We need a camera quadcopter for kids, sold as a set with its remote. The buyer is a retail chain that puts our toys out under its own label, and they reopen the price every spring, so aim for €17 a set including assembly but without packaging, at 60,000 sets a year. The carton allows the aircraft 320 mm square and 70 mm high. Keep it under 250 g in the air. I want 12 minutes of hover, a pack that a child can swap without tools, and a recharge within 3 hours from an ordinary 500 mA USB port with the Micro-B lead we already ship. The camera sends VGA video to a phone and can be set by hand anywhere from level to 40° down.

It'll be flown into walls. The blades mustn't be the first thing to touch a flat wall, and a 5 N sideways push at the outermost edge mustn't break anything. If one corner does get wrecked, our service desk should be able to change it with a small screwdriver. The remote has two sticks and thirteen one-press commands, works at 80 m in the open, and stays within 150 mm wide for small hands. It runs on AA cells behind a cover that needs a tool and keeps its screw, as EN 62115 wants. It also has to take our existing phone holder: 29 mm wide foot, 24 x 3 mm hooked tongue with rounded corners.

We have our own moulding hall, tool room, ultrasonic welders and packing line. Around us there are board assemblers, spring makers, press shops, turning and cold-heading firms, die casters, platers, foam and label cutters, and the usual importers of motors, cells and modules.

# The design

### Twelve minutes set the weight, not the 250 g limit

Hover time is the hard target. The least power a rotor needs rises with thrust to the power 1.5, so a 250 g aircraft needs (250/160)^1.5, or about twice, the power of a 160 g one. I therefore budget 160 g: 1.57 N, or 0.39 N a rotor.

I expect 4.5 A in hover. Twelve minutes take 4.5 × 0.2 = 0.9 Ah, so the pack gets one 1,000 mAh lithium polymer cell, 50 x 25 x 9 mm, at 3.7 V.

The other load case is the wall. Full thrust bends an arm at its outer post with only 0.6 × 64 = 38 N mm. A 5 N push at the guard gives 5 × 136 = 680 N mm, so the knock sizes the arm's root.

### Large slow propellers, small fast motors

At a given thrust, ideal power is inversely proportional to propeller diameter. A 65 mm propeller straight on the motor would need nearly twice the power of a 126 mm one, and hover would drop to about half. With rotor axes 132 mm apart, 126 mm leaves 6 mm between neighbouring tips.

That propeller wants about 4 mN m at 5,500 rpm. An 8.5 x 20 mm coreless motor wound for 50,000 rpm gives about 0.7 mN m per ampere, so direct drive would take almost 6 A a motor. A 9-tooth pinion and a 54-tooth gear, 6:1, bring the motor to 33,000 rpm and about 1.2 A in the winding. It is switched at part duty, so it draws less than that from the cell.

Brushless motors would last longer, but each needs a three-phase driver. The price decides for brushed motors, each with one MOSFET and one diode.

At full power I estimate 0.6 N a rotor at 6,700 rpm and 6 mN m. That is 2.4 N against 1.57 N of weight, a ratio of 1.5 on a full pack.

### One arm, used four times

Each arm carries its motor, gears, lamp and wires. Motor seat and lower bush seat are formed in the same half of the mould, which fixes the 11.03 mm gear centres.

The 1.96 mm stainless shaft runs in two oiled bronze bushes whose middles are 18.5 mm apart. In flight the gear's hub bears on the lower bush. Tooth load at full power is 6 / 9.45 = 0.63 N, or about 0.63 / (2.4 × 0.35 × 0.3) = 2.5 MPa in the teeth, little for an acetal gear and a PA6 pinion. Wear and heat at 33,000 rpm aren't shown; an endurance run must settle them before release. An E-clip holds the gear on the shaft's flat; with cover, clip and gear off, a worn motor can be pushed out.

### Arms that don't fold

Folding would make a smaller box, but the carton takes the aircraft as it is. The outer root posts on one side are only 46 mm apart, while each rotor sits 64 mm outboard of its post. At one height, a folded front arm would run into the rear one. Stacked arms cost height, and hinges flex the leads.

Instead each root sits on two chassis posts, 4.4 mm across and 14.6 mm apart. The 5 N push loads the outer post with 5 × (136 + 14.6) / 14.6 = 52 N. Taken at half the post's 7.3 mm height, that is 190 N mm on a section modulus of 8.4 mm³, or 23 MPa in ABS. The screws only clamp.

### What meets the wall first

A full hoop round each propeller would touch its neighbour: only 6 mm lie between the blade tips, and two 3 mm hoops would fill that with no running room. Each guard is therefore an outboard bumper on two spokes, moulded in PA6 for toughness, with a C-ring that snaps onto the arm's drum.

The guards make the aircraft 275 x 272 mm and reach about 7 mm beyond the blades when the aircraft is level. The blades turn higher than the bumpers, though, and would touch first beyond about 30° of lean. A lip, 1.5 mm thick at its foot, therefore rises from each bumper to a height of 50 mm, 2 mm above the blade tips and at least 5 mm outside them. The aircraft can lean 48° and still hold its height, as 1 / cos 48° = 1.5. Even then the tips could bend up by 5 / tan 48° + 2 = 6.5 mm before they led. The four lips weigh 6 g and bring the modelled pieces to 155 g, which leaves 5 g of the budget for leads and chips. The propellers are PP, which bends before it breaks.

### A pack that goes in one way

The pack slides out of the tail. Its latch is a tongue of the lid, 16 x 1.8 mm, with a 1 mm catch. Treated as a beam with a stiff root it takes about 6 N to free, which a finger and thumb can give. Ramps and funnels guide it in, and the two tinned brass blades are centred 1 mm above the pack's middle, so an upside-down pack can't take them.

The charger is inside the pack and draws 0.49 A from the 500 mA port. That leaves only 2% for its tolerance, so the set current must come down until the highest stays under 500 mA. Its USB socket is covered while the pack is in the aircraft, so nobody flies on a lead.

### A camera that stays where it is put

A servo would add cost and weight for a setting made before take-off. Two identical halves clasp the lens module and turn on moulded trunnions. An O-ring on each is squeezed from 1 to 0.8 mm against the belly's cheek, and its friction holds the angle. Stops end the tilt at level and 45° down.

### Thirteen keys and four cells in 136 mm

The remote is 136 mm wide. Four AA cells lie side by side in a 59.4 mm bay behind the board. Eleven keys press switches on the board's face and two shoulder keys press side switches. The face keys hang on thin moulded arms in three frames, so three mouldings do for eleven keys.

Two dowels set the board, and with it the sticks, in the front's wells. The door's screw has a 1.4 mm waist that runs through a 1.6 mm lip, so it stays in the door. A notch and sleeve at the top edge take the phone holder.

### How the pieces are made

At 60,000 sets, and 240,000 of each arm piece, steel moulds pay. Housings, arms and keys are ABS, which takes thread-forming screws and solvent cement. Trim discs and spinners are metallised. The shaft is cold headed and ground. Blades and cell contacts are stamped, and the barometer's foam is die cut. Motors, cells, sticks, switches, plugs, camera and video board are bought.

### Wires, assembly and service

Motor leads run down a duct on the tower, through the arm's channel and out at its root to keyed plugs under the flight board. Supply and video leads have slack, so the belly can be held off while they are plugged.

Arms go onto the chassis first, then flight board, canopy, belly, guards, propellers and pack. To change an arm, take off the pack and belly, pull two plugs and undo one more screw.

### Check against the brief

- **Size:** met as modelled, 275 x 272 x 60 mm in 320 x 320 x 70 mm; the closed hoops must keep within that too.
- **Under 250 g:** met on the 160 g budget; to be weighed. The whole set is estimated at 365 g.
- **12 minutes:** to be tested. 1 Ah / 4.5 A gives 13 minutes to empty, a thin reserve. Twelve minutes allow 1 / 0.2 = 5 A, so the closed hoops that fingers still need may add only 160 × (5 / 4.5)^(2/3) − 160 = 11.6 g, less what their drag and any charge left at cut-off cost. Heavier ones need a larger tray and cell, the cell of at most 1,000 × 180 / 145 = 1,240 mAh to recharge in 3 hours at 0.49 A, and less at the lower set current.
- **Recharge in 3 hours:** to be tested; about 145 minutes estimated at 0.49 A, and longer at the lower set current.
- **Pack without tools:** met.
- **VGA video to a phone:** to be tested.
- **Camera tilt:** met, level to 45°.
- **Flat wall:** met, from level to 48° of lean, the most at which the aircraft holds its height. Bumper or lip touches first.
- **5 N push:** to be tested. The posts see 23 MPa if the load spreads evenly along them; at their tips it would double the stress to about 46 MPa, above the 40 to 45 MPa at which ABS commonly yields. They must be made thicker, with a radius at the root, and the 1.1 mm deck that carries them must be worked out too. The guard's snaps are unproven, and a push at the top of the lip pries harder at them.
- **Changing a corner:** met, with a screwdriver.
- **Remote:** 136 mm wide, two sticks, thirteen keys and captive door screw all met. The phone holder's fit is to be tested, as its sleeve narrows to 24.04 x 3.04 mm, barely more than the 24 x 3 mm tongue. Moulding tolerances can use that up, so the sleeve must be widened first. The 80 m reach is to be tested; both ends have wire aerials.
- **€17:** not costed; suppliers' prices and our own moulding and assembly times must be added up before release. Brushed motors, repeated arms, like camera halves and grouped keys serve it.

Four more weak spots remain, and all stay open. Keeping fingers out is missed: the blades are open inboard, above and below, so a twig can reach them, and so can a child's fingers. Closed hoops as high as the blades must replace the guards, on rotor axes set further apart within the carton's spare 320 − 275 = 45 mm. The hoops must have ribs above and below that keep a test finger out, the upper ones on a separate part that is screwed on after the propeller. Hover time, thrust and the 5 N push must then be worked out again with the added weight, drag and reach. Thrust falls toward the end of a flight, to an estimated 1.25 times the weight before the hoops add theirs; if the new sum leaves too little to climb and steer, motor or gearing must change. The stop key is a radio command with no separate safety circuit. With the link lost it is dead, so after 1 s of silence the controller levels the aircraft, lets it sink by the barometer and stops the rotors once it falls no further. That landing is to be tested. The 10 A fuse sits above the supply plug's 9 A rating, so the controller limits each motor to 2 A. Software can't protect the plug alone: one rated above 10 A must replace it, as a smaller fuse could blow in flight at the aircraft's 4 × 2 + 0.4 = 8.4 A. Its room is still to be worked out: the lamp plugs leave 8 mm between them, and the battery blades lie 17 mm below the flight board. The supply leads, and the pack's own two, are 20 AWG, commonly listed at about 11 A; 22 AWG, at about 7 A, would carry less than those 8.4 A.

### Fingers, posts, plug, gears and lost link hold up release

The model that follows still lacks the ribbed hoops, the thicker posts and the stronger plug. No set may be sold without all three, nor before the gears' endurance run and the landing on a lost link have passed.

design.py (build123d, millimetres) builds the pieces and their assembly, and ends with product, the parts list, where each made piece names the folder of its shop programs. Its other words: bodies: what moves as one, the first standing still; joins: how the copies of a body hold; joints: a tree, each at 0 in the pose drawn; after: joints that move first; holds_by: the pair that keeps a setting, or hand, or load; stops: copies that meet at the end of a range; couples: gears, screws, belts and cables; followers: pushed along until they touch; springs: their two ends; cables: drawn only; order: each copy with the way it comes from, and how far; show: about six seconds of the product at work; comes_out: pulls right out; limbs: a latch, tab or flap that bends as part of its piece; yearly: how many are made in a year; spec: the ratings, loads, sizes and flows of such a product; turn: leaves its place by turning; drives: what moves each axis; balances: it walks, flies, swims or balances. Part 1 of 3:

FILE: design.py
"""Toy camera quadcopter with its remote. Nose toward -y; the arms sit in screwed sockets."""
import functools
import math

from build123d import *


# ---- Moulding and screws
WALL, DRAFT, PLAY = 1.1, 1.0, 0.15
PILOT = {1.4: 1.15, 1.7: 1.4, 2: 1.7}  # mouths of the cored holes for thread-forming screws
CLEAR = {1.4: 1.6, 1.7: 1.9, 2: 2.3}

# ---- Rotor square: side of x, side of y, sense from above (1 anticlockwise), angle of the blades
ROTOR, ARM_ANGLE = 66, 42
CORNERS = {"front left": (1, -1, -1, 47), "front right": (-1, -1, 1, -48), "rear right": (-1, 1, -1, 36), "rear left": (1, 1, 1, -52)}

# ---- Arm: origin under the rotor, +x outboard
ARM_BOTTOM, SPLIT, ARM_TOP, ARM_CHAMFER = 17.5, 20, 28.5, 2.2
BEAM_END, BEAM_ROOT, BEAM_END_W, BEAM_ROOT_W = -8, -67, 12.4, 19.6
FLUTE_FROM, FLUTE_TO, FLUTE_W, FLUTE_PITCH, FLUTE_DEEP = -22.5, -56, 2.2, 3.6, 0.4
CUP_D, CUP_BOTTOM, LEDGE, DRUM_D, DRUM_TOP, BULGE_D = 25.4, 11.3, 25, 22.4, 36.5, 12.2
NECK_D, NECK_TOP, TUBE_BOTTOM = 7.4, 40, 18.6
TOWER_D, TOWER_TOP, DUCT_X, DUCT_W, DUCT_GROOVE = 10.8, 39, -17.9, 4.4, (0.6, 1.9)
SLOT_X, SLOT_W, SLOT_Z = -12.4, 2, (29.5, 35.5)
DISC_D, DISC_T, PEG_D, PEG_R, PEG_ANGLES = 20.6, 1.2, 1.6, 7, (60, -60)
COVER_SCREWS, COVER_SEAT, COVER_TABS = (12.8, -22, -50), 18.8, (-30, -57)  # places along the arm
SHELL_SCREW, ARM_SCREW, SOCKET_D, SOCKET_FLOOR, TANG_W, WIRE_Y = -64.4, -79, 4.4, 21.2, 7.4, 5.6  # the arm's root sits on a post at each screw
LAMP_X, LENS_L, LENS_W, LAMP_L, LAMP_W, LAMP_T, LAMP_PIN, LAMP_PAD, LAMP_Z = -36, 13, 5.4, 19, 6, 0.8, 7.8, 4.3, 19.5

# ---- Rotor drive
MODULE, PINION_TEETH, GEAR_TEETH, SHIFT, BACKLASH = 0.35, 9, 54, 0.35, 0.12
MOTOR_X = -MODULE * (PINION_TEETH + GEAR_TEETH) / 2
MOTOR_D, MOTOR_L, MOTOR_Z, MOTOR_SHAFT, MOTOR_GRIP = 8.5, 20, 16.5, 1, 0.08
PINION_Z, PINION_H, GEAR_Z, GEAR_H, GEAR_WEB, GEAR_GATE_R, GEAR_HOLE_R = 13.1, 3.1, 13.4, 2.4, (0.6, 1.6), 3.2, 5.1
BUSH_D, BUSH_BORE, BUSH_L, BUSH_GRIP, END_FLOAT = 4, 2, 3, 0.04, 0.3
BUSH_Z = (TUBE_BOTTOM - 0.1, NECK_TOP - BUSH_L)
SHAFT_D, SHAFT_Z, SHAFT_END_D, SHAFT_FLAT, GEAR_BORE, COLLAR_D, COLLAR_H = 1.96, (12.7, 44.8), 1.85, 0.65, 1.9, 3.2, 0.8
CLIP_D, CLIP_T, GROOVE_D, GROOVE_W = 4, 0.4, 1.5, 0.45  # E-clip DIN 6799 1.5
CLIP_Z, HUB_TOP = GEAR_Z + GEAR_WEB[0] - CLIP_T, BUSH_Z[0] - END_FLOAT
SEAT_D, SEAT_Z, KEY_D, KEY_FLATS, KEY_H = 5.2, NECK_TOP + 0.3, 4, 3.1, 4.5

# ---- Propeller: station along the blade, leading edge y and z, trailing edge y and z, thickness
HUB_D, HUB_Z, HUB_H, HEIGHT = 8.8, 45.5, 5, 60
SPIGOT_D, SPIGOT_H, SPINNER_BORE, SPINNER_STEP, RING_CORD = 4.7, 2.8, 6.3, 1, 1  # an O-ring 4.5 x 1, squeezed 20%, holds the spinner
BLADE = [(2, 3.4, 49.7, -3, 46.8, 1.9), (7.5, 5.2, 50, -4, 46.1, 1.7), (19, 8.8, 50.2, -10.6, 42.4, 1.3), (40, 6.9, 48.9, -7.7, 44.3, 1),
         (60.5, 5, 47.7, -5, 46, 0.9), (62.2, 4.4, 47.5, -4.4, 46.1, 0.9), (63, 2.9, 47.3, -2.9, 46.3, 0.85)]
BLADE_LAND, BLADE_CAMBER = 0.6, 0.05

# ---- Guard
RING_H, RING_SPAN, BARB_ANGLES, BARB_SPAN, BARB_DEEP, BARB_TOP = 4, 124, (40, -40, 112, -112), 12, 0.6, 27.4
GUARD_R, GUARD_SPAN, GUARD_W, GUARD_H, GUARD_CORNER = 70.5, 37, 3, 3.6, 5
GUARD_RISE = [(8, 27), (42, 29.6), (76, 37.4)]  # radius and height of its middle line
LIP_SPAN, LIP_T, LIP_Z = 33, 1.5, (35.8, 50)  # it stands on the bumper and ends above the blades' tips

# ---- Canopy: y, half width, height of the shoulder, half width of the roof, height of its edge, height of its crown
SKIRT, NOSE_CHEEK, NOSE_LIP = 23.5, -48.5, 31.2
CANOPY = [(-53.6, 17.9, 31.5, 16.4, 32.7, 33), (-48, 19.7, 31.3, 16, 34.3, 35), (-40, 21, 31, 15.7, 36.8, 37.6), (-30, 21.8, 31, 15.5, 39, 40.1),
          (-10, 22.2, 31, 15.5, 38.8, 40.3), (16, 22.2, 31, 15.5, 37.6, 39.2),
          (34, 21.6, 31, 15.5, 36.7, 38.4), (41, 20, 31, 15.5, 35.2, 36.9), (47, 17.9, 31, 15.5, 33.2, 34.9)]
TAIL = 46.6
VENTS, VENT_W = [(35, 25), (39, 27), (43, 28)], 1.6  # y and length
BUTTON_Y, BUTTON_D, BUTTON_SEAT, BUTTON_TOP, BUTTON_TRAVEL = 16, 8, 37.4, 39.6, 0.3
SWITCH_TOP, PLUNGER_D, BUTTON_FLOAT = 36.8, 2.2, 0.3  # the button rests on its switch, clear of its seat
CANOPY_SCREWS, CANOPY_FLOORS = [(0, -36), (0, 30)], (37.4, 37.6)

# ---- Lower shell: half outlines from nose to tail, by height
BELLY, RIM = 3.5, 23.4
SHELL = {RIM: [(17.5, -53.2), (20.3, -44), (21.8, -22), (21.8, 22), (21, 36), (17.8, 46.3)],
         19: [(15.5, -49), (19.6, -41), (21.6, -22), (21.6, 22), (20.6, 36), (17.6, 46.2)],
         5: [(12, -37), (15.5, -33), (17.2, -20), (17.2, 20), (16.2, 34), (15.5, 45.6)],
         BELLY: [(11, -34.5), (14.2, -31.5), (15.8, -20), (15.8, 20), (15, 34), (14.6, 45.4)]}
CHIN = [(RIM - 0.5, 29, -52.4), (18.5, 25.6, -51.4), (12.5, 24.4, -49.4), (8, 23.4, -41)]  # height, width, front
SIDE_BAND = (44.2, 36, 18.4)  # width, length and lower edge of the step along each side
FEET, FOOT_W, FOOT_L = [(x, y) for x in (-12, 12) for y in (-16, 16)], 5.4, 10
NOSE_SCREWS = [(-14, -40.5), (14, -40.5)]
SHELL_SEAT, GUIDE_RIBS, BULKHEAD_X = 16.3, (-6, 8, 38), (4.2, 14)

# ---- Chassis and boards
DECK_TOP, BOARD_Z, BOARD_T = ARM_TOP + WALL, 32, 1
LOUVRES, LOUVRE_H, LOUVRE_DEEP = (25, 27.2, 29.4), 1, 0.5
FLIGHT_W, FLIGHT_Y = 33, (-31.5, 26)
FLIGHT_HOLES = [(x, y) for x in (-12.5, 12.5) for y in (-23, 23)]
# Plugs: poles, pitch, length, sides of the header about its pins, its height, height with the plug in
JST_XH, JST_PH, BT2 = (2, 2.5, 7.4, (-2.35, 3.4), 7, 9.8), (2, 2, 5.9, (-1.7, 2.8), 6, 8), (2, 3, 7, (-2, 2), 6, 11)
PICOBLADE_2, PICOBLADE_3 = (2, 1.25, 4.25, (-1.15, 2.05), 4.2, 5.7), (3, 1.25, 5.5, (-1.15, 2.05), 4.2, 5.7)
MOTOR_PLUG_AT, LAMP_PLUG_AT, SUPPLY_PLUG_Y, VIDEO_PLUG_Y = (12.7, 4.3), (6.2, 23.8), -22, -28.5
BARO_AT, PAD_FOAM, PAD_SEAT, ANTENNA_AT = (8.3, 19.6), (5, 4), 36.9, (-9.7, 22.4)
DECK_WINDOWS = [((9.9, 16.6), (-8.6, 8.6)), ((-16.6, -9.9), (-8.6, 8.6)), ((-5, 5), (-8, 8)), ((-8.9, 8.9), (-30.3, -19.4)), ((-8.9, 8.9), (21.1, 25.6))]
VIDEO_W, VIDEO_H, VIDEO_Y, VIDEO_Z, FLEX_SOCKET = 24, 16, -33, BELLY + WALL, (9, (10.5, 13.5), 1.5)  # it stands across the belly, behind the camera
CONTACT_W, CONTACT_Y, CONTACT_Z, CONTACT_HOLES, CONTACT_PADS = 24, (-30, -18.5), 8, [(-9, -24), (9, -24)], [(8.5, -28), (-8.5, -28)]
CONTACT_DOWELS, CONTACT_DOWEL_D = [(-6, -20.6), (6, -20.6)], 1.5
BLADE_X, BLADE_T, BLADE_LEGS, BLADE_TIP = 2.5, 0.5, (-24.2, -20.8), -12.5
BLADE_Z = (CONTACT_Z + BOARD_T, 15)  # above the pack's middle, so that a pack put in upside down can't take the blades
BLADE_HOLE, BLADE_LEG_W, BLADE_PILOT = 1.4, 1.25, (-22.5, 2)

# ---- Camera
TILT_Y, TILT_Z, TILT = -46, 16, 45
CAMERA_R, CAMERA_FRONT, CAMERA_HALF, LENS_D, HOLDER = 7, -7.6, 9, 7, 8  # M7 lens barrel in a square holder
TRUNNION_D, CHEEK_X, CAMERA_PIN, TILT_LUG = 3.1, 9.8, (-3, 5.3), (8.7, 3)

# ---- Battery pack
PACK_W, PACK_Y, PACK_Z, PACK_WALL, PACK_RIM, PACK_LEAD_IN = 28, (-17, 47), (4.7, 17.2), 1, 16, 1
PACK_FLOOR = PACK_Z[0] + PACK_WALL
CELL, CELL_Y, CELL_STRIP = (25, 50, 9), 20.2, (22, 1.6, (0.5, 3.8))  # the tray leaves it 0.8 in width and 1.3 in height to swell
PACK_SOCKET, PACK_SILL, FUNNEL = (10, 6), 7, 0.8
PACK_BOARD, PACK_BOARD_Y = (25.4, 10.2), PACK_Y[0] + PACK_SOCKET[1]
CELL_PADS, CHARGE_LAMP_X = [(-7, 2.3), (7, 2.3), (-10.2, 2.3)], 7  # plus, minus and thermistor, on the pack's board
USB, USB_MOUTH, USB_TOP = (7.5, 2.5, 5.6), (6.9, 1.85, 3.5), 16.6  # USB Micro-B receptacle
LATCH_W, LATCH_FOOT, LATCH_ROOT, LATCH_Z, LATCH_BARB, LATCH_ANGLE = 16, 18, 26, (17.7, 19.5), 1, 4.6
GATE_Y, GATE_GAP, LATCH_PLAY = 43.7, 0.2, 0.3
TAB_W, TAB_END, TAB_TOP, TAB_RIBS = 18, 55, 11, (49, 51.5, 54)  # finger and thumb pinch the pack by its ribbed tabs

# ---- Remote: x to the right, y up its face, z toward the pilot, origin at the bottom of the seam
REMOTE_AT, REMOTE_YAW = (202.4, 40.6, 0), -66
REMOTE_W, REMOTE_H, REMOTE_CORNERS, REMOTE_WALL = 136, 104, (22, 34), 1.6
FACE, BACK, BAND = 15.5, -23, -9
STICK_X, STICK_Y, PIVOT, STICK_TILT = 40.3, 63.6, 6, 25
WELL_R, WELL_CREASE, WELL_CREST, WELL_MOUTH, WELL_Z = 22.5, 19, 1.8, 21, 13.6
DOME_R, DOME_WALL, DOME_FOOT, DOME_GAP, STEM_D, PAD_D, PAD_Z = 12, 1, 2.2, 0.7, 6.4, 13.4, (28.5, 31.5)
KEY_ARC, KEY_ANGLES, KEY_DIA, KEY_TOP, TREE_Z, TREE_T, SPINE_R, SPINE_PINS = 25, (-36, -12, 12, 36), 6, 16.8, 12.2, 1.2, 17.6, (-54, -6)
KEY_ARC_TURN, POWER_Y, POWER_D, TRIM_X, TRIM_Y, TRIM, TREE_PINS = 24.5, 73, 13.4, 5.3, 60.2, (2.8, 6.5), [(0, 85), (0, 46)]
STRIP_W, STRIP_Y, PILOT_LAMP_Y = 19, (19.5, 82.5), 56
LED_D, LED_H, LED_PITCH, LED_SPACER = 3, 5.3, 2.54, (4, 9)  # the pilot lamp, a T-1 LED, stands close under its hole
SHOULDER_AT, SHOULDER_TILT, SHOULDER = (47.5, 99.6), 14, (17, 6.5)
SHOULDER_R, SHOULDER_FLANGE, SHOULDER_STEM = 32, -2.6, -6.4
HOLDER_W, HOLDER_Y, GRIP_Y, GRIP_PITCH, KEY_DISH = 30, 103, 38, 5.4, 0.25
SLEEVE_W, SLEEVE_Y, SLEEVE_END = 24, (98, 101), -6  # the phone holder's tongue goes through it and hooks behind its end
TREE_W, PIN_D, KEY_ARM, KEY_LAG, POWER_ROOT = 21.6, 1.6, (1.4, 1), 30, (9.6, 84)  # the keys' long slanted arms
KEY_GAP, KEY_TRAVEL, KEY_STEM, LEVER_D, LEVER_FLATS, LEVER_TOP = 0.2, 0.25, 3.5, 4, 3, 14
PCB_Z, PCB_T, PCB_W, PCB_Y = -2.6, 1.6, 106, (43, 95)
PCB_SCREWS = [(-34, 91), (0, 91), (34, 91), (-26, 46.5), (26, 46.5)]
CASE_SCREWS = [(-58, 81), (58, 81), (-49, 25), (49, 25)]
PCB_DOWELS, PCB_DOWEL_D, CELL_PLUG_AT, PCB_ANTENNA = [(-46, 46.5), (46, 46.5)], 2, (37, 47.5), (-8, 92)
AA_D, AA_L, AA_PITCH, BAY_W, BAY_Y, BAY_FLOOR, RIB_TOP = 14.3, 50.3, 14.8, 59.4, (20, 76.8), -6.7, -15  # four AA cells (IEC LR6)
DOOR_T, DOOR_LAP, DOOR_FOOT, DOOR_SCREW, DOOR_TABS = 1.5, 2, 14, 83, (-14.8, 14.8)
WAIST_D, WAIST_L, DOOR_LIP = 1.4, 3.5, (1.6, 0.9)  # the door's screw stays behind this lip (bore, thickness)
PLATE_T, PLATE_W, PLATE_H, PLATE_Z, LUG_W, LUG_L, DIMPLE_D, DIMPLE_H = 0.3, 11.8, 14.2, -21, 2.4, 3, 2, 0.7  # cell contacts
TOOTH_Y, TOOTH = (8.3, 9.1, 10.5), 0.3  # barbs that bite into the bay's ribs
COIL_D, COIL_WIRE, COIL_TURNS, COIL_FREE = 4.5, 0.45, 5, 9  # 3.3 N on the shortest cell (49.2), 4.9 N on the longest (50.5)
COIL_L, LUG_X = BAY_Y[1] - BAY_Y[0] - AA_L - 2 * PLATE_T - DIMPLE_H, (PLATE_W - LUG_W) / 2


# ======== Helpers
UP = (Align.CENTER, Align.CENTER, Align.MIN)
CUT = Mode.SUBTRACT


def tan(angle):
    return math.tan(math.radians(angle))


def polar(r, angle):
    return r * math.cos(math.radians(angle)), r * math.sin(math.radians(angle))


def post(d, z0, z1, draft=DRAFT, mode=Mode.ADD):
    """A round post or hole, d across at z0, that narrows toward z1."""
    plane = Plane((0, 0, z0), z_dir=(0, 0, 1 if z1 > z0 else -1))
    high = abs(z1 - z0)
    add(Solid.make_cone(d / 2, d / 2 - high * tan(draft), high, plane) if draft else Solid.make_cylinder(d / 2, high, plane), mode=mode)


def pilot(screw, mouth, floor, mode=CUT):
    """The cored hole that a screw of that size forms its thread in."""
    post(PILOT[screw], mouth, floor, 0.55, mode)


def prism(xs, ys, z0, z1, draft=DRAFT, r=0):
    """A block over the spans xs and ys at z0, with corners of radius r, that narrows toward z1."""
    lean, rings = abs(z1 - z0) * tan(draft), []
    for z, k in ((z0, 0), (z1, lean)):
        with BuildSketch(Plane.XY.offset(z), mode=Mode.PRIVATE) as outline:
            with Locations((sum(xs) / 2, sum(ys) / 2)):
                sizes = abs(xs[1] - xs[0]) - 2 * k, abs(ys[1] - ys[0]) - 2 * k
                RectangleRounded(*sizes, r - k) if r else Rectangle(*sizes)
        rings.append(outline.sketch.face().outer_wire())
    return Solid.make_loft(rings, ruled=True) if draft else Solid.extrude(Face(rings[0]), (0, 0, z1 - z0))


def slab(xs, ys, z0, z1, draft=DRAFT, r=0, mode=Mode.ADD):
    add(prism(xs, ys, z0, z1, draft, r), mode=mode)


def about(size, middle=0):
    return middle - size / 2, middle + size / 2


def turned(profile, arc=360):
    """A solid of revolution about z from (radius, z) corners."""
    return Solid.revolve(Face(Wire.make_polygon([(r, 0, z) for r, z in profile])), arc, Axis.Z)


def across(corners, wide):
    """A bar of that width along x, from the (y, z) corners of its section."""
    return Solid.extrude(Face(Wire.make_polygon([(-wide / 2, y, z) for y, z in corners])), (wide, 0, 0))


def blended(corners, reach):
    """A closed outline whose corners are eased over that reach."""
    corners, ends = [Vector(p) for p in corners], []
    for i, p in enumerate(corners):
        sides = corners[i - 1] - p, corners[(i + 1) % len(corners)] - p
        ends.append([p + s.normalized() * min(reach, 0.4 * s.length) for s in sides])
    return Wire([e for i, p in enumerate(corners) for e in (Edge.make_bezier(ends[i][0], p, ends[i][1]), Edge.make_line(ends[i][1], ends[(i + 1) % len(ends)][0]))])


def faired(rows, count):
    """Rows at even steps of their first value, on curves through the given ones that never overshoot."""
    rates = [[(v - u) / (b[0] - a[0]) for u, v in zip(a, b)] for a, b in zip(rows, rows[1:])]
    slopes = [rates[0], *([2 * p * q / (p + q) if p * q > 0 else 0 for p, q in zip(a, b)] for a, b in zip(rates, rates[1:])), rates[-1]]
    out = []
    for i in range(count):
        s = rows[0][0] + (rows[-1][0] - rows[0][0]) * i / (count - 1)
        k = max(j for j in range(len(rows) - 1) if rows[j][0] <= s + 1e-9)
        h = rows[k + 1][0] - rows[k][0]
        t = (s - rows[k][0]) / h
        out.append([(1 + 2 * t) * (1 - t) ** 2 * a + t * (1 - t) ** 2 * h * p + t * t * (3 - 2 * t) * b + t * t * (t - 1) * h * q
                    for a, b, p, q in zip(rows[k], rows[k + 1], slopes[k], slopes[k + 1])])
    return out


def arm_place(corner):
    sx, sy = CORNERS[corner][:2]
    x, y = polar(1, ARM_ANGLE)
    return Location((sx * ROTOR, sy * ROTOR, 0), (0, 0, math.degrees(math.atan2(sy * y, sx * x))))


def on_arm(corner, x, y=0, z=0):
    return tuple((arm_place(corner) * Pos(x, y, z)).position)


ARMS = [arm_place(corner) for corner in CORNERS]
REMOTE = Pos(REMOTE_AT) * Rot(0, 0, REMOTE_YAW) * Rot(90, 0, 0)


# ======== Skins
def beam_half(x):
    return (BEAM_END_W + (BEAM_ROOT_W - BEAM_END_W) * (x - BEAM_END) / (BEAM_ROOT - BEAM_END)) / 2


def beam(levels, root=BEAM_ROOT):
    """The arm's tapered beam through levels of (z, inset of its sides, inset of its root)."""
    rings = [[(BEAM_END, beam_half(BEAM_END) - k, z), (root + e, beam_half(root + e) - k, z),
              (root + e, k - beam_half(root + e), z), (BEAM_END, k - beam_half(BEAM_END), z)] for z, k, e in levels]
    return Solid.make_loft([Wire.make_polygon(ring) for ring in rings], ruled=True)


@functools.cache
def canopy_skin(inset=0.0, bottom=SKIRT):
    """The faceted canopy as one solid, or the room that lies inset within it."""
    rings = []
    for y, w, shoulder, t, edge, crown in faired(CANOPY, 18):
        y -= 0.5 * bool(inset) * (y == CANOPY[0][0])
        a = Vector(w - inset + (SKIRT - bottom) * tan(1.5), y, bottom)
        b = Vector(w - inset - (shoulder - SKIRT) * tan(1.5), y, shoulder - 0.45 * inset)
        c, top = Vector(t - 0.35 * inset, y, edge - 1.05 * inset), Vector(0, y, 2 * crown - edge - 1.05 * inset)
        runs = [(a, b + (a - b).normalized()), (b + (a - b).normalized(), b, b + (c - b) * 0.1),
                (b + (c - b) * 0.1, c + (b - c) * 0.12), (c + (b - c) * 0.12, c, c + (top - c) * 0.08)]
        flip = lambda p: Vector(-p.X, p.Y, p.Z)
        runs += [(runs[-1][-1], top, flip(runs[-1][-1]))] + [[flip(p) for p in run[::-1]] for run in runs[::-1]] + [(flip(a), a)]
        rings.append(Wire([Edge.make_line(*run) if len(run) == 2 else Edge.make_bezier(*run) for run in runs]))
    return Solid.make_loft(rings).split(Plane((0, TAIL - inset, SKIRT), z_dir=(0, -1, -tan(DRAFT))))


def body_ring(level, z, inset=0.0, chin=None):
    """The lower shell's outline of that level, inset and laid at height z."""
    half = [[x - inset, y] for x, y in SHELL[level]]
    half[0][1] += inset if chin is None else chin
    half[1][1] += 0 if chin is None else chin / 2
    half[-1][1] -= inset
    return blended([(x, y, z) for x, y in half] + [(-x, y, z) for x, y in half[::-1]], 1.8)


@functools.cache
def shell_skin(inset=0.0):
    """The lower shell as one solid, or the room that lies inset within it."""
    rim, waist, bilge, belly = SHELL
    if not inset:
        return Solid.make_loft([body_ring(level, level) for level in SHELL], ruled=True)
    rings = [body_ring(rim, rim + 1, inset, 0.8 * inset), body_ring(rim, rim - 0.5, inset + 0.03, 1.6 * inset),
             body_ring(waist, waist + 0.2, inset, 1.4 * inset), body_ring(bilge, belly + inset, 1.1 * inset, 1.7 * inset)]
    return Solid.make_loft(rings, ruled=True)


def remote_ring(z, inset=0.0, lift=0.0):
    """The remote's outline, inset all round and moved up by lift."""
    w, h = REMOTE_W / 2, REMOTE_H
    with BuildSketch(mode=Mode.PRIVATE) as outline:
        with BuildLine():
            Line((7.5 - w, 0), (w - 7.5, 0))
            ThreePointArc((w - 7.5, 0), (w, 58), (w - 3.5, h - 8))
            ThreePointArc((w - 3.5, h - 8), (0, h), (3.5 - w, h - 8))
            ThreePointArc((3.5 - w, h - 8), (-w, 58), (7.5 - w, 0))
        make_face()
        fillet(outline.vertices().group_by(Axis.Y)[-1], REMOTE_CORNERS[0])
        fillet(outline.vertices().group_by(Axis.Y)[0], REMOTE_CORNERS[1])

    def inward(edge, t):
        square = (edge % t).cross(Vector(0, 0, 1))
        return edge @ t + square * math.copysign(1, square.dot(Vector(0, h / 2) - edge @ t)) * inset + Vector(0, lift, z)

    edges = outline.sketch.face().outer_wire().order_edges()
    return Wire([Edge.make_line(inward(e, 0), inward(e, 1)) if e.geom_type == GeomType.LINE else Edge.make_three_point_arc(inward(e, 0), inward(e, 0.5), inward(e, 1))
                 for e in edges])


@functools.cache
def remote_skin(side, inset=0.0):
    """The remote's front (1) or back (-1) as one solid, or the room that lies inset within it."""
    start, depth, edge, lift = (1, FACE - 1, 9, 0.7) if side > 0 else (BAND, BACK - BAND, 10, -0.35)
    base, rings = abs(start) * tan(0.6), []
    for angle in range(4, 85, 10):
        c, s = polar(1, angle)
        c0, s0 = polar(1, 4)
        k = (c0 - c) / (c0 - polar(1, 84)[0])
        rings.append(remote_ring(start + (depth - side * inset) * (s - s0) / (polar(1, 84)[1] - s0), base + inset + (edge - inset) * k, lift * (edge - inset) * k))
    band = Solid.make_loft([remote_ring(-side * bool(inset), inset - bool(inset) * tan(0.6)), rings[0]], ruled=True)
    return band.fuse(Solid.make_loft(rings))


def blade_section(sense, x, ly, lz, ty, tz, thick):
    """A cambered section with a small land at each edge."""
    nose, tail, land = Vector(x, sense * ly, lz), Vector(x, sense * ty, tz), Vector(0, 0, BLADE_LAND / 2)
    mid = nose + (tail - nose) * 0.4 + Vector(0, 0, BLADE_CAMBER * (ly - ty))
    faces = [Edge.make_spline([nose + land * s, mid + Vector(0, 0, s * thick / 2), tail + land * s], parameters=[0, 0.4, 1]) for s in (1, -1)]
    return Wire([faces[0], Edge.make_line(tail + land, tail - land), faces[1], Edge.make_line(nose - land, nose + land)])


def guard_band(low, high):
    """All that lies between two heights above the guard's rising middle line."""
    line = lambda dz: Edge.make_three_point_arc(*[(r, 0, z + dz) for r, z in GUARD_RISE])
    a, b = line(low), line(high)
    return Solid.revolve(Face(Wire([a, Edge.make_line(a @ 1, b @ 1), b, Edge.make_line(b @ 0, a @ 0)])), 120, Axis.Z).rotate(Axis.Z, -60)


def arm_skin():
    """Beam, tang, pod, tower and duct above the split, as one solid."""
    with BuildPart(mode=Mode.PRIVATE) as part:
        add(beam([(SPLIT, 0, 0), (ARM_TOP - ARM_CHAMFER, 0.12, 0.12), (ARM_TOP, ARM_CHAMFER, 0.16)]))
        add(turned([(0, SPLIT), (CUP_D / 2, SPLIT), (CUP_D / 2 - 0.1, LEDGE), (DRUM_D / 2, LEDGE),
                    (DRUM_D / 2 - 0.15, DRUM_TOP - 0.6), (DRUM_D / 2 - 0.75, DRUM_TOP), (0, DRUM_TOP)]))
        post(NECK_D, DRUM_TOP, NECK_TOP)
        with Locations((MOTOR_X, 0)):
            add(turned([(0, SPLIT), (TOWER_D / 2, SPLIT), (TOWER_D / 2 - 0.18, TOWER_TOP - 0.7), (TOWER_D / 2 - 0.9, TOWER_TOP), (0, TOWER_TOP)]))
        slab((DUCT_X, MOTOR_X), about(DUCT_W), ARM_TOP - 1, TOWER_TOP - 0.1, r=0.6)
        slab((DUCT_X - 2, DUCT_X + DUCT_GROOVE[0]), about(DUCT_GROOVE[1]), TOWER_TOP, ARM_TOP, mode=CUT)
        slab((ARM_SCREW - TANG_W / 2, SHELL_SCREW + TANG_W), about(TANG_W), SPLIT, ARM_TOP, 0.6, TANG_W / 2 - 0.1)  # the tang that reaches the inner post
        with Locations((COVER_SCREWS[0], 0)):
            post(5.4, SPLIT, LEDGE, 4)
    return part.part


def cover_skin():
    """Tray, gear cup and pinion bulge below the split, as one solid."""
    with BuildPart(mode=Mode.PRIVATE) as part:
        add(beam([(SPLIT, 0, 0), (ARM_BOTTOM + 0.6, 0.05, 0.05), (ARM_BOTTOM, 0.6, 0.07)]))
        for x, d in ((0, CUP_D), (MOTOR_X, BULGE_D)):
            with Locations((x, 0)):
                add(turned([(0, SPLIT), (d / 2, SPLIT), (d / 2 - 0.25, CUP_BOTTOM + 0.8), (d / 2 - 1, CUP_BOTTOM), (0, CUP_BOTTOM)]))
        with Locations((COVER_SCREWS[0], 0)):
            post(5.4, SPLIT, CUP_BOTTOM + 1.5, 0.6)
    return part.part


def camera_skin(inset=0.0):
    """Half of the camera's barrel, from its joint face at z = 0 outward; its nose points to -x."""
    rings = []
    for z, k in ((-bool(inset), inset), (CAMERA_HALF - 2 - inset / 3, inset + 0.25),
                 (CAMERA_HALF - 0.6 - 0.8 * inset, inset + 0.8), (CAMERA_HALF - inset, inset / 2 + 2)):
        r, front, corner = CAMERA_R - k, CAMERA_FRONT + k, 3.4 - k
        with BuildSketch(Plane.XY.offset(z), mode=Mode.PRIVATE) as outline:
            with BuildLine():
                Polyline((0, r), (front, r), (front, -r), (0, -r))
                ThreePointArc((0, -r), (r, 0), (0, r))
            make_face()
            fillet(outline.vertices().group_by(Axis.X)[0], corner)
        rings.append(outline.sketch.face().outer_wire())
    return Solid.make_loft(rings, ruled=True)


# ======== Propellers and guards
def make_propeller(sense):
    """Two blades on a hub that two flats drive; sense 1 turns anticlockwise. The white tips are print."""
    with BuildPart() as part:
        blade = Solid.make_loft([blade_section(sense, *row) for row in BLADE], ruled=True)
        post(HUB_D + 0.1, HUB_Z + HUB_H / 2, HUB_Z + HUB_H)
        post(HUB_D + 0.1, HUB_Z + HUB_H / 2, HUB_Z)
        with PolarLocations(0, 2):
            add(blade)
        post(SPINNER_BORE - 0.1, HUB_Z + HUB_H, HUB_Z + HUB_H + SPINNER_STEP, 0)  # centres the spinner
        post(SPIGOT_D, HUB_Z + HUB_H, HUB_Z + HUB_H + SPIGOT_H, 0)  # carries its O-ring
        post(3.1, HUB_Z + HUB_H + SPIGOT_H, HUB_Z + KEY_H + 1.2, mode=CUT)
        post(CLEAR[1.4], HUB_Z, HEIGHT, 0, CUT)
        add(drive_key(0.05), mode=CUT)
    return part.part


def drive_key(more=0.0):
    """The spigot with two flats that turns the propeller."""
    with BuildPart(mode=Mode.PRIVATE) as key:
        post(KEY_D + 2 * more, HUB_Z, HUB_Z + KEY_H, 0.6)
        slab(about(8), about(KEY_FLATS + 2 * more), HUB_Z, HUB_Z + KEY_H, 0.6, mode=Mode.INTERSECT)
    return key.part


def make_spinner():
    base, r, bore = HUB_Z + HUB_H, HUB_D / 2, SPINNER_BORE / 2
    with BuildPart() as part:
        with BuildSketch(Plane.XZ):
            with BuildLine():
                Spline((r, base), (r - 0.35, base + 3.5), (r - 1.8, base + 7.2), (0, HEIGHT), tangents=[(-0.02, 1), (-1, 0.35)], tangent_scalars=[1, 1])
                Polyline((0, HEIGHT), (0, HEIGHT - 2), (1, HEIGHT - 2.6), (2.2, base + 4.8), (bore, base + 2.4), (bore, base + 0.4), (bore + 0.25, base), (r, base))
            make_face()
        revolve(axis=Axis.Z)
    return part.part


def make_guard():
    """A C-ring that snaps down over the drum, two rising spokes and a bumper with a lip."""
    bore = DRUM_D / 2 + 0.05
    with BuildPart() as part:
        with BuildSketch(Plane.XY.offset(SPLIT)) as loop:
            with BuildLine():
                Polyline(polar(GUARD_R + GUARD_W / 2, GUARD_SPAN + 1), (-4, 0), polar(GUARD_R + GUARD_W / 2, -GUARD_SPAN - 1))
                CenterArc((0, 0), GUARD_R + GUARD_W / 2, -GUARD_SPAN - 1, 2 * GUARD_SPAN + 2)
            make_face()
            fillet(loop.vertices().group_by(Axis.X)[-1], GUARD_CORNER)
            offset(amount=-GUARD_W, kind=Kind.INTERSECTION, mode=CUT)
            Circle(bore + 0.5, mode=CUT)
        extrude(amount=HEIGHT)
        add(guard_band(-GUARD_H / 2, GUARD_H / 2), mode=Mode.INTERSECT)
        fillet([e for e in part.edges() if e.length > GUARD_H + 0.2], 0.9)
        (low, high), half = LIP_Z, LIP_T / 2
        lip = [(GUARD_R - half, low), (GUARD_R + half, low), (GUARD_R + half - 0.2, high - 0.3), (GUARD_R + half - 0.5, high),
               (GUARD_R - half + 0.5, high), (GUARD_R - half + 0.2, high - 0.3)]
        add(turned(lip, 2 * LIP_SPAN).rotate(Axis.Z, -LIP_SPAN))  # a leaning aircraft meets a wall with this, not with its blades
        ring = [(bore, LEDGE), (CUP_D / 2, LEDGE), (CUP_D / 2, LEDGE + RING_H - 0.6), (CUP_D / 2 - 0.6, LEDGE + RING_H), (bore, LEDGE + RING_H)]
        add(turned(ring, 2 * RING_SPAN).rotate(Axis.Z, -RING_SPAN))
        barb = [(bore + 0.3, LEDGE + 0.2), (bore + 0.3, BARB_TOP), (bore - BARB_DEEP, BARB_TOP), (bore - BARB_DEEP, BARB_TOP - 0.8), (bore, LEDGE + 0.2)]
        for angle in BARB_ANGLES:  # barbs with a lead-in below
            add(turned(barb, BARB_SPAN).rotate(Axis.Z, angle - BARB_SPAN / 2))
    return part.part


# ======== Arms
def barb_windows():
    """Windows at the foot of the drum for the guard's barbs."""
    window = prism((DRUM_D / 2 - 1.5, DRUM_D / 2 + 0.3), about(3), LEDGE - 2, BARB_TOP + 0.25, 1.5)
    return [window.rotate(Axis.Z, angle) for angle in BARB_ANGLES]


def tower_slot(side, reach=8):
    """The cooling slot through one side of the motor tower."""
    across = Plane((SLOT_X, side * 2, sum(SLOT_Z) / 2), x_dir=(1, 0, 0), z_dir=(0, side, 0))
    with BuildSketch(across, mode=Mode.PRIVATE) as slot:
        RectangleRounded(SLOT_W, SLOT_Z[1] - SLOT_Z[0], 0.6)
    return Solid.extrude(slot.sketch.face(), across.z_dir * reach)


def wire_notches():
    return [prism((BEAM_ROOT - 1, BEAM_ROOT + 2), about(3.4, y), SPLIT - 1, SPLIT + 2.8, 3) for y in (-WIRE_Y, WIRE_Y)]


def crush_ribs(count, d, wide, mouth, floor):
    """Narrow ribs along a seat, which grip at that diameter and lead in from its mouth; only their flanks have draft."""
    r, way = d / 2, math.copysign(1, floor - mouth)
    ring = turned([(r + 0.5, mouth + 0.2 * way), (r + 0.3, mouth + 0.2 * way), (r, mouth + 0.8 * way), (r, floor), (r + 0.5, floor)])
    rib = ring & prism((0, d), about(wide), floor, mouth, 0.6)
    return [rib.rotate(Axis.Z, (k + 0.5) * 360 / count) for k in range(count)]


def make_arm():
    """A channel with the pod, the bearing tube and the motor tower; the tube is cored from both ends, the tower from below."""
    with BuildPart(mode=Mode.PRIVATE) as hollow:
        add(beam([(SPLIT - 1, WALL, WALL), (ARM_TOP - ARM_CHAMFER - 0.4, WALL + 0.12, WALL + 0.12), (ARM_TOP - 1.35, ARM_CHAMFER + 0.25, WALL + 0.14)]))
        split(bisect_by=Plane((MOTOR_X - 3, 0, SPLIT), z_dir=(1, 0, tan(DRAFT))), keep=Keep.BOTTOM)
        cup, drum = CUP_D / 2 - WALL, DRUM_D / 2 - WALL
        add(turned([(0, SPLIT - 1), (cup, SPLIT - 1), (cup - 0.08, LEDGE - WALL), (drum, LEDGE - WALL), (drum - 0.15, DRUM_TOP - WALL), (0, DRUM_TOP - WALL)]))
        post(NECK_D + 0.2, DRUM_TOP, TUBE_BOTTOM, 0.6, CUT)
        with Locations((MOTOR_X, 0)):
            post(TOWER_D + 0.3, DRUM_TOP, SPLIT, 0.6, CUT)
        slab((MOTOR_X + 3, 0), about(1.3), DRUM_TOP, SPLIT + 1, 0.6, mode=CUT)  # the web that keeps the gears' centres
        for angle in PEG_ANGLES:
            with Locations(Rot(0, 0, angle)):
                slab((0, drum + 0.5), about(1.1), DRUM_TOP, BARB_TOP + 2, 0.6, mode=CUT)
                with Locations((PEG_R, 0)):
                    post(3.6, DRUM_TOP, DRUM_TOP - 3.7, mode=CUT)
        with Locations((COVER_SCREWS[0], 0)):
            post(4.6, LEDGE, SPLIT, mode=CUT)
        with Locations([(x, 0) for x in COVER_SCREWS[1:]]):
            post(3.7, ARM_TOP, SPLIT, 0.6, CUT)
        slab((ARM_SCREW, SHELL_SCREW), about(TANG_W - 2.9), SPLIT - 1, ARM_TOP - 1.35, 0.6)
        with Locations((ARM_SCREW, 0), (SHELL_SCREW, 0)):
            post(SOCKET_D + 2.8, ARM_TOP, SPLIT - 1, 0.6, CUT)
        with Locations((LAMP_X, 0)):
            post(1.8, ARM_TOP, LAMP_Z + LAMP_T + 0.15, 0.6, CUT)  # holds the lamp board down
    with BuildPart() as part:
        add(arm_skin())
        add(hollow.part, mode=CUT)
        post(NECK_D - 0.15, SPLIT + 1, TUBE_BOTTOM, 0.6)
        with Locations((0, FLUTE_PITCH / 2), (0, -FLUTE_PITCH / 2)):
            slab((FLUTE_TO, FLUTE_FROM), about(FLUTE_W), ARM_TOP + 0.1, ARM_TOP - FLUTE_DEEP, 25, 1, CUT)
        # bush seats: a shoulder and six ribs each, so that the tube is hardly stretched
        seat, low, high = BUSH_D / 2 + 0.06, BUSH_Z[0] + BUSH_L, BUSH_Z[1]
        add(turned([(0, TUBE_BOTTOM), (seat + 0.22, TUBE_BOTTOM), (seat + 0.04, TUBE_BOTTOM + 0.3), (seat, low), (1.65, low),
                    (1.5, high), (seat, high), (seat + 0.04, NECK_TOP - 0.3), (seat + 0.22, NECK_TOP), (0, NECK_TOP)]), mode=CUT)
        for mouth, floor in ((TUBE_BOTTOM, low), (NECK_TOP, high)):
            add(crush_ribs(6, BUSH_D - BUSH_GRIP, 0.45, mouth, floor))
        with Locations((MOTOR_X, 0)):  # seat for an 8.5 x 20 can: four ribs hold it from its back to the seat's mouth, and there is room for its leads
            can, back = MOTOR_D / 2, MOTOR_Z + MOTOR_L
            add(turned([(0, SPLIT), (can + 0.3, SPLIT), (can + 0.2, SPLIT + 0.3), (can + 0.05, back),
                        (can - 0.75, back), (can - 0.8, TOWER_TOP - 1), (0, TOWER_TOP - 1)]), mode=CUT)
            add(crush_ribs(4, MOTOR_D - MOTOR_GRIP, 0.75, SPLIT, back))
            post(1.6, SPLIT, TOWER_TOP, 0, CUT)  # a pin through this hole pushes a worn motor out
        slab((DUCT_X + DUCT_GROOVE[0] + 0.65, MOTOR_X), about(2.4), SPLIT, TOWER_TOP - 1, 0.6, mode=CUT)
        add([tower_slot(1), tower_slot(-1), *barb_windows(), *wire_notches()], mode=CUT)
        with Locations([polar(PEG_R, angle) for angle in PEG_ANGLES]):
            post(PEG_D + 0.05, DRUM_TOP, DRUM_TOP - 2.8, 0, CUT)
        with Locations((ARM_SCREW, 0), (SHELL_SCREW, 0)):  # sockets for the chassis' posts
            post(SOCKET_D + 0.15, ARM_TOP, SOCKET_FLOOR, 0.6, CUT)
            post(CLEAR[1.7], SPLIT, SOCKET_FLOOR, 0, CUT)
        for x, roof in zip(COVER_SCREWS, (LEDGE, ARM_TOP, ARM_TOP)):
            with Locations((x, 0)):
                pilot(1.4, SPLIT, roof - WALL)
    return part.part


def make_arm_cover():
    """Closes the channel and the gears from below."""
    with BuildPart(mode=Mode.PRIVATE) as hollow:
        add(beam([(SPLIT + 1, 1, 1), (ARM_BOTTOM + 1, 1.1, 1.1)]))
        for x, d in ((0, CUP_D), (MOTOR_X, BULGE_D)):
            with Locations((x, 0)):
                add(turned([(0, SPLIT + 1), (d / 2 - 1, SPLIT + 1), (d / 2 - 1.25, CUP_BOTTOM + 1.3), (d / 2 - 1.55, CUP_BOTTOM + 1), (0, CUP_BOTTOM + 1)]))
        with Locations([(x, 0) for x in COVER_SCREWS]):
            post(5.4, CUP_BOTTOM, SPLIT, 0.6, CUT)
        with Locations((SHELL_SCREW, 0)):
            post(4, ARM_BOTTOM, SPLIT, mode=CUT)
        slab((MOTOR_X - 7, MOTOR_X - 3), about(1.2), CUP_BOTTOM, MOTOR_Z - 0.2, mode=CUT)  # the motor can't drop past this rib
    with BuildPart() as part:
        add(cover_skin())
        add(hollow.part, mode=CUT)
        flare = math.degrees(math.atan2(beam_half(0) - beam_half(-1), 1))
        for side in (1, -1):  # tabs that find the channel
            with Locations([Location((x, side * beam_half(x), 0), (0, 0, side * flare)) for x in COVER_TABS]):
                slab(about(4), (-side * 0.6, -side * 2.3), ARM_BOTTOM + 0.8, SPLIT)
                slab(about(3.6), (-side * (WALL + 0.1), -side * 2.25), SPLIT, SPLIT + 1.2, 3)
        with Locations([(x, 0) for x in COVER_SCREWS]):
            post(3.4, CUP_BOTTOM - 1, COVER_SEAT, 0.6, CUT)
            post(CLEAR[1.4], COVER_SEAT, SPLIT, 0, CUT)
        with Locations((SHELL_SCREW, 0)):
            post(CLEAR[1.7], ARM_BOTTOM, SPLIT, 0, CUT)
        slab(about(LENS_L + 0.2, LAMP_X), about(LENS_W + 0.2), ARM_BOTTOM + 1.2, ARM_BOTTOM - 0.1, 0, 2.1, CUT)
    return part.part


def make_trim_disc():
    with BuildPart() as part:
        add(turned([(NECK_D / 2 + 0.1, 0), (DISC_D / 2, 0), (DISC_D / 2, DISC_T - 0.4), (DISC_D / 2 - 0.6, DISC_T), (NECK_D / 2 + 0.1, DISC_T)]))
        with Locations((MOTOR_X, 0)):
            post(TOWER_D, 0, DISC_T, 0, CUT)
        with Locations([polar(PEG_R, angle) for angle in PEG_ANGLES]):
            add(turned([(0, 0), (PEG_D / 2, 0), (PEG_D / 2, -2.2), (PEG_D / 2 - 0.25, -2.5), (0, -2.5)]))
    return part.part


def make_lamp_lens():
    """A clear boat whose flange carries the lamp board on two pins."""
    with BuildPart() as part:
        slab(about(LAMP_L), about(LENS_W + 2), LAMP_Z - 1, LAMP_Z, r=1.5)
        slab(about(LENS_L), about(LENS_W), LAMP_Z - 1, LAMP_Z - 2.6, 2, 2)
        slab(about(LENS_L - 2), about(LENS_W - 2), LAMP_Z, LAMP_Z - 1.55, 2, 1, CUT)
        with Locations((LAMP_PIN, 0), (-LAMP_PIN, 0)):
            post(1.3, LAMP_Z, LAMP_Z + LAMP_T + 0.3, 3)
    return part.part


def circuit_board(outline, thick, holes, corner=1.5):
    """A bare board from its corners; holes are (diameter, places)."""
    with BuildPart() as part:
        with BuildSketch() as shape:
            Polygon(*outline, align=None)
            fillet(shape.vertices(), corner)
            for d, places in holes:
                with Locations(places):
                    Circle(d / 2, mode=CUT)
        extrude(amount=thick)
    return part.part


def corners_of(xs, ys):
    return [(xs[0], ys[0]), (xs[1], ys[0]), (xs[1], ys[1]), (xs[0], ys[1])]


def make_lamp_board():
    return circuit_board(corners_of(about(LAMP_L), about(LAMP_W)), LAMP_T, [(1.4, [(LAMP_PIN, 0), (-LAMP_PIN, 0)])], 1)


# ======== Rotor drive
def teeth(count, shift, thinned, addendum=1.0):
    """Involute teeth of 20 degrees, one of them on +x."""
    pitch = MODULE * count / 2
    base, tip, root = polar(pitch, 20)[0], pitch + MODULE * (addendum + shift), pitch - MODULE * (1.25 - shift)
    involute = lambda r: math.tan(a := math.acos(base / r)) - a
    half = lambda r: math.degrees((math.pi / 2 + 2 * shift * tan(20)) / count - thinned / (2 * pitch) + involute(pitch) - involute(max(r, base)))
    start, edges = max(root, base), []
    for k in range(count):
        at = lambda r, side, tooth=k: polar(r, 360 * tooth / count + side * half(r))
        for side in (-1, 1):
            edges.append(Edge.make_three_point_arc(at(start, side), at((start + tip) / 2, side), at(tip, side)))
            if root < base:
                edges.append(Edge.make_line(at(root, side), at(base, side)))
        edges += [Edge.make_line(at(tip, -1), at(tip, 1)), Edge.make_line(at(root, 1), at(root, -1, k + 1))]
    face = Face(Wire(edges))
    return face if face.normal_at().Z > 0 else -face


def make_pinion():
    with BuildPart() as part:
        extrude(teeth(PINION_TEETH, SHIFT, 0, 0.85), PINION_H)
        post(MOTOR_SHAFT - 0.02, 0, PINION_H, 0, CUT)  # the motor shaft's knurl bites into this bore
    return part.part


def shaft_flat(reach, z0, z1):
    """What lies beyond the shaft's flat, which is that far from the axis."""
    return prism((reach, reach + 1), about(SHAFT_D), z0, z1, 0)


def make_main_gear():
    """It slides on the shaft's flat, and the clip lies sunk under its web."""
    rim, (low, high), top, bore = MODULE * (GEAR_TEETH / 2 - 1.25 - SHIFT) - 1, GEAR_WEB, HUB_TOP - GEAR_Z, GEAR_BORE / 2
    with BuildPart() as part:
        extrude(teeth(GEAR_TEETH, -SHIFT, BACKLASH), GEAR_H)
        post(2 * rim, GEAR_H, high, 2, CUT)
        post(2 * rim, 0, low, 2, CUT)
        add(turned([(0, high), (2.3, high), (2.25, top - 0.4), (BUSH_D / 2 - 0.15, top), (0, top)]))  # the hub bears on the lower bush in flight
        with PolarLocations(GEAR_GATE_R, 2, 90):  # a pad for the gate, and one to balance it
            post(1.8, low, 0, 10)
        with PolarLocations(GEAR_HOLE_R, 6):
            post(2.8, 0, GEAR_H, 0, CUT)
        add(turned([(0, 0), (bore, 0), (bore, top - 0.2), (bore + 0.2, top), (0, top)]), mode=CUT)
        add(shaft_flat(SHAFT_FLAT + 0.03, low, top - 0.5))
    return part.part


def shaft_profile():
    """A thinner end for gear and clip, the journal, a collar that lies on the upper bush, and the tip that carries the propeller seat."""
    r, end, collar, (low, high) = SHAFT_D / 2, SHAFT_END_D / 2, COLLAR_D / 2, SHAFT_Z
    return [(0, low), (end - 0.2, low), (end, low + 0.2), (end, HUB_TOP), (r, HUB_TOP + 0.2),
            (r, NECK_TOP), (collar - 0.15, NECK_TOP), (collar, NECK_TOP + 0.15), (collar, NECK_TOP + COLLAR_H - 0.15),
            (collar - 0.15, NECK_TOP + COLLAR_H), (r, NECK_TOP + COLLAR_H), (r, high - 0.3), (r - 0.2, high), (0, high)]


def make_rotor_shaft():
    groove = (CLIP_Z, CLIP_Z + GROOVE_W)
    with BuildPart() as part:
        add(turned(shaft_profile()))
        add([turned(corners_of((GROOVE_D / 2, SHAFT_D), groove)), shaft_flat(SHAFT_FLAT, SHAFT_Z[0], HUB_TOP - 0.1)], mode=CUT)
    return part.part


def make_shaft_clip():
    """It opens toward +x."""
    with BuildPart() as part:
        with BuildSketch():
            Circle(CLIP_D / 2)
            Circle(GROOVE_D / 2, mode=CUT)
            Polygon((0, -0.64), (0.8, -0.64), (CLIP_D / 2, -0.9), (CLIP_D / 2, 0.9), (0.8, 0.64), (0, 0.64), align=None, mode=CUT)
        extrude(amount=CLIP_T)
    return part.part


def make_bush():
    with BuildPart() as part:
        post(BUSH_D, 0, BUSH_L, 0)
        chamfer(part.edges().filter_by(GeomType.CIRCLE), 0.1)
        post(BUSH_BORE, 0, BUSH_L, 0, CUT)
    return part.part


def make_propeller_seat():
    """The dark neck under the propeller; it is pressed home on the shaft's collar."""
    with BuildPart() as part:
        post(SEAT_D, HUB_Z, SEAT_Z)
        add(drive_key())
        bore, collar, shoulder, floor = SHAFT_D / 2 - 0.04, COLLAR_D / 2 + 0.05, NECK_TOP + COLLAR_H, SHAFT_Z[1] + 0.2
        add(turned([(0, SEAT_Z), (collar, SEAT_Z), (collar, shoulder), (bore + 0.2, shoulder), (bore, shoulder + 0.2), (bore, floor), (0, floor)]), mode=CUT)
        pilot(1.4, HUB_Z + KEY_H, HUB_Z + 0.2)
    return part.part


def make_motor():
    """Coreless 8.5 x 20 can; its face is z = 0."""
    with BuildPart() as part:
        post(MOTOR_D, 0, MOTOR_L, 0)
        chamfer(part.edges().filter_by(GeomType.CIRCLE), 0.2)
        post(MOTOR_SHAFT + 0.04, 0, MOTOR_L - 2, 0, CUT)
    return part.part


def make_motor_rotor():
    with BuildPart() as part:
        post(MOTOR_SHAFT, PINION_Z - MOTOR_Z, MOTOR_L - 2.05, 0)
    return part.part


# ======== Body
def arm_ways(levels):
    """Room for the four arm roots, through levels as for beam()."""
    return [place * beam(levels).split(Plane.YZ.offset(-40), Keep.BOTTOM) for place in ARMS]


def canopy_notches():
    nose = prism(about(50), (-60, NOSE_CHEEK + 0.15), SKIRT - 2, NOSE_LIP)
    return [nose, *arm_ways([(SPLIT, -PLAY - 0.1, -PLAY), (ARM_TOP - ARM_CHAMFER + 0.1, -PLAY, -PLAY), (ARM_TOP + PLAY, ARM_CHAMFER - PLAY, -PLAY)])]


def canopy_openings():
    vents = [prism(about(length), about(VENT_W, y), DECK_TOP + 1, HEIGHT - 18, 0, 0.5) for y, length in VENTS]
    return [*vents, Solid.make_cylinder(BUTTON_D / 2 + 0.2, 6, Plane((0, BUTTON_Y, BUTTON_SEAT - 1)))]


def make_canopy():
    with BuildPart(mode=Mode.PRIVATE) as hollow:
        add(canopy_skin(WALL, SKIRT - 1))
        with Locations((0, BUTTON_Y)):
            post(BUTTON_D + 2.8, BUTTON_TOP, BUTTON_SEAT, mode=CUT)
        slab(about(PAD_FOAM[0] + 0.6, BARO_AT[0]), about(PAD_FOAM[0] + 0.6, BARO_AT[1]), BUTTON_TOP, PAD_SEAT, r=1, mode=CUT)  # seat of the barometer's foam
        for place, floor in zip(CANOPY_SCREWS, CANOPY_FLOORS):
            with Locations(place):
                post(3.7, BUTTON_TOP + 1, DECK_TOP, 0.6, CUT)
                pilot(1.7, DECK_TOP, floor, Mode.ADD)
    with BuildPart() as part:
        add(canopy_skin())
        add([hollow.part, *canopy_notches(), *canopy_openings()], mode=CUT)
    return part.part

def make_power_button():
    r, collar, flange = BUTTON_D / 2, BUTTON_SEAT - BUTTON_FLOAT, BUTTON_SEAT - BUTTON_FLOAT - 0.9
    with BuildPart() as part:
        add(turned([(0, BUTTON_TOP - 0.3), (0.8, BUTTON_TOP - 0.3), (1.3, BUTTON_TOP), (r - 0.5, BUTTON_TOP - 0.1), (r - 0.05, BUTTON_TOP - 0.4), (r, collar),
                    (r + 1.1, collar), (r + 1.1, flange), (r - 1, flange), (r - 1.1, BUTTON_TOP - 1.2),
                    (1.1, BUTTON_TOP - 1.2), (1, SWITCH_TOP), (0, SWITCH_TOP)]))
    return part.part


def between(low, high, insets):
    """The body's outline between two heights, with an inset at each."""
    return Solid.make_loft([body_ring(RIM, z, k) for z, k in zip((low, high), insets)], ruled=True)


def make_chassis():
    """The deck that carries arms, boards and canopy, with the louvred nose."""
    grille = [(SKIRT, 0.1)]
    for z in LOUVRES:
        grille += [(z - LOUVRE_H / 2, 0), (z - LOUVRE_H / 4, LOUVRE_DEEP), (z + LOUVRE_H / 4, LOUVRE_DEEP), (z + LOUVRE_H / 2, 0)]
    with BuildPart(mode=Mode.PRIVATE) as nose:
        add(Solid.make_loft([body_ring(RIM, z, k) for z, k in [*grille, (NOSE_LIP - 0.1, 0)]], ruled=True))
        add([between(SKIRT - 1, ARM_TOP, (1.45, 1.55)), between(ARM_TOP, NOSE_LIP, (1.55, 1.45))], mode=CUT)
        split(bisect_by=Plane.XZ.offset(0.1 - NOSE_CHEEK))
    with BuildPart() as part:
        add(between(RIM - 1, ARM_TOP, (1.5, 1.38)))  # shoulders round the arm roots
        add(between(RIM - 2, ARM_TOP, (2.45, 2.58)), mode=CUT)
        slab(about(50), (-60, -20), RIM - 2, SKIRT, mode=CUT)
        slab(about(50), (-60, NOSE_CHEEK - 1), RIM - 2, ARM_TOP, mode=CUT)
        add(arm_ways([(SPLIT, -PLAY - 0.1, -PLAY), (ARM_TOP, -0.02, -PLAY + 0.1)]), mode=CUT)
        add([between(ARM_TOP, DECK_TOP, (1.38, 1.42)), nose.part])
        sill = PACK_Z[1] + GATE_GAP
        slab(about(PACK_W), (GATE_Y, GATE_Y + 1.25), ARM_TOP, sill + PACK_LEAD_IN, 0.6)  # the battery's latch catches behind this wall
        for side in (1, -1):  # ribs that brace it, and whose ramps lead the pack under it
            slab(about(1.25, side * (PACK_W / 2 - 2.5)), (GATE_Y - 3.5, GATE_Y + 1.25), ARM_TOP, sill, 0.6)
        add(across([(GATE_Y - 0.5, sill), (GATE_Y + 1.25, sill), (GATE_Y + 1.25, sill + PACK_LEAD_IN)], PACK_W), mode=CUT)
        slab(about(LATCH_W + 1), about(5, GATE_Y), PACK_Z[1], LATCH_Z[1] + GATE_GAP, 3, mode=CUT)
        for side in (1, -1):  # legs that close the camera's bearings and keep the video board in its slots
            slab((side * (CHEEK_X - 0.05), side * (CHEEK_X + 1.2)), about(TRUNNION_D + 0.15, TILT_Y), ARM_TOP, TILT_Z + TRUNNION_D / 2 + 0.15, 0.6)
            slab(about(1.2, side * (VIDEO_W / 2 - 1.5)), about(3, VIDEO_Y), ARM_TOP, VIDEO_Z + VIDEO_H + 0.1, 0.6)
        lug = Vector(*TILT_LUG).rotate(Axis.Z, TILT)
        slab(about(8), about(1.3, TILT_Y + lug.X), ARM_TOP, TILT_Z + lug.Y)  # the camera's lower stop
        with Locations([on_arm(corner, x) for corner in CORNERS for x in (SHELL_SCREW, ARM_SCREW)]):  # two posts for each arm
            post(SOCKET_D, ARM_TOP, SOCKET_FLOOR + 0.3, 0.6)
            post(SOCKET_D - 0.15, SOCKET_FLOOR + 0.3, SOCKET_FLOOR, 40)
            pilot(1.7, SOCKET_FLOOR, ARM_TOP - 0.5)
        with Locations(NOSE_SCREWS):
            post(3.8, ARM_TOP, ARM_BOTTOM, 0.6)
            pilot(1.7, ARM_BOTTOM, ARM_TOP - 1.2)
        with Locations(FLIGHT_HOLES):
            post(3.3, DECK_TOP, BOARD_Z)
            pilot(1.4, BOARD_Z, ARM_TOP)
        with Locations(CANOPY_SCREWS):
            post(CLEAR[1.7], ARM_TOP, DECK_TOP, 0, CUT)
        for xs, ys in DECK_WINDOWS:
            slab(xs, ys, ARM_TOP, DECK_TOP, 0, 1.2, CUT)
    return part.part


SHELL_SCREWS = [on_arm(corner, SHELL_SCREW)[:2] for corner in CORNERS] + NOSE_SCREWS


def outward(x, y, width):
    """Spans of a slot of that width, from round a screw out through the side of the body."""
    return (x - math.copysign(width / 2, x), math.copysign(30, x)), about(width, y)


def shell_recesses():
    """What is open from below: the camera's pocket and a scallop at each screw."""
    pocket = prism(about(2 * (CHEEK_X + (TILT_Z - BELLY) * tan(0.6))), (-62, TILT_Y + CAMERA_R + 0.8), BELLY, RIM + 1, 0.6)
    return [pocket, *(prism(*outward(x, y, 4.5), BELLY - 1, SHELL_SEAT, 0.6, 2.2) for x, y in SHELL_SCREWS)]


def shell_notches():
    """What is open from above: the arms' seats and the battery's way in."""
    tunnel = prism(about(PACK_W + 0.7), (GATE_Y - 3, 55), RIM + 1, BELLY + WALL, 0.6)
    return [tunnel, *arm_ways([(ARM_BOTTOM, -0.05, -PLAY), (RIM + 1, -0.2, -PLAY - 0.1)])]
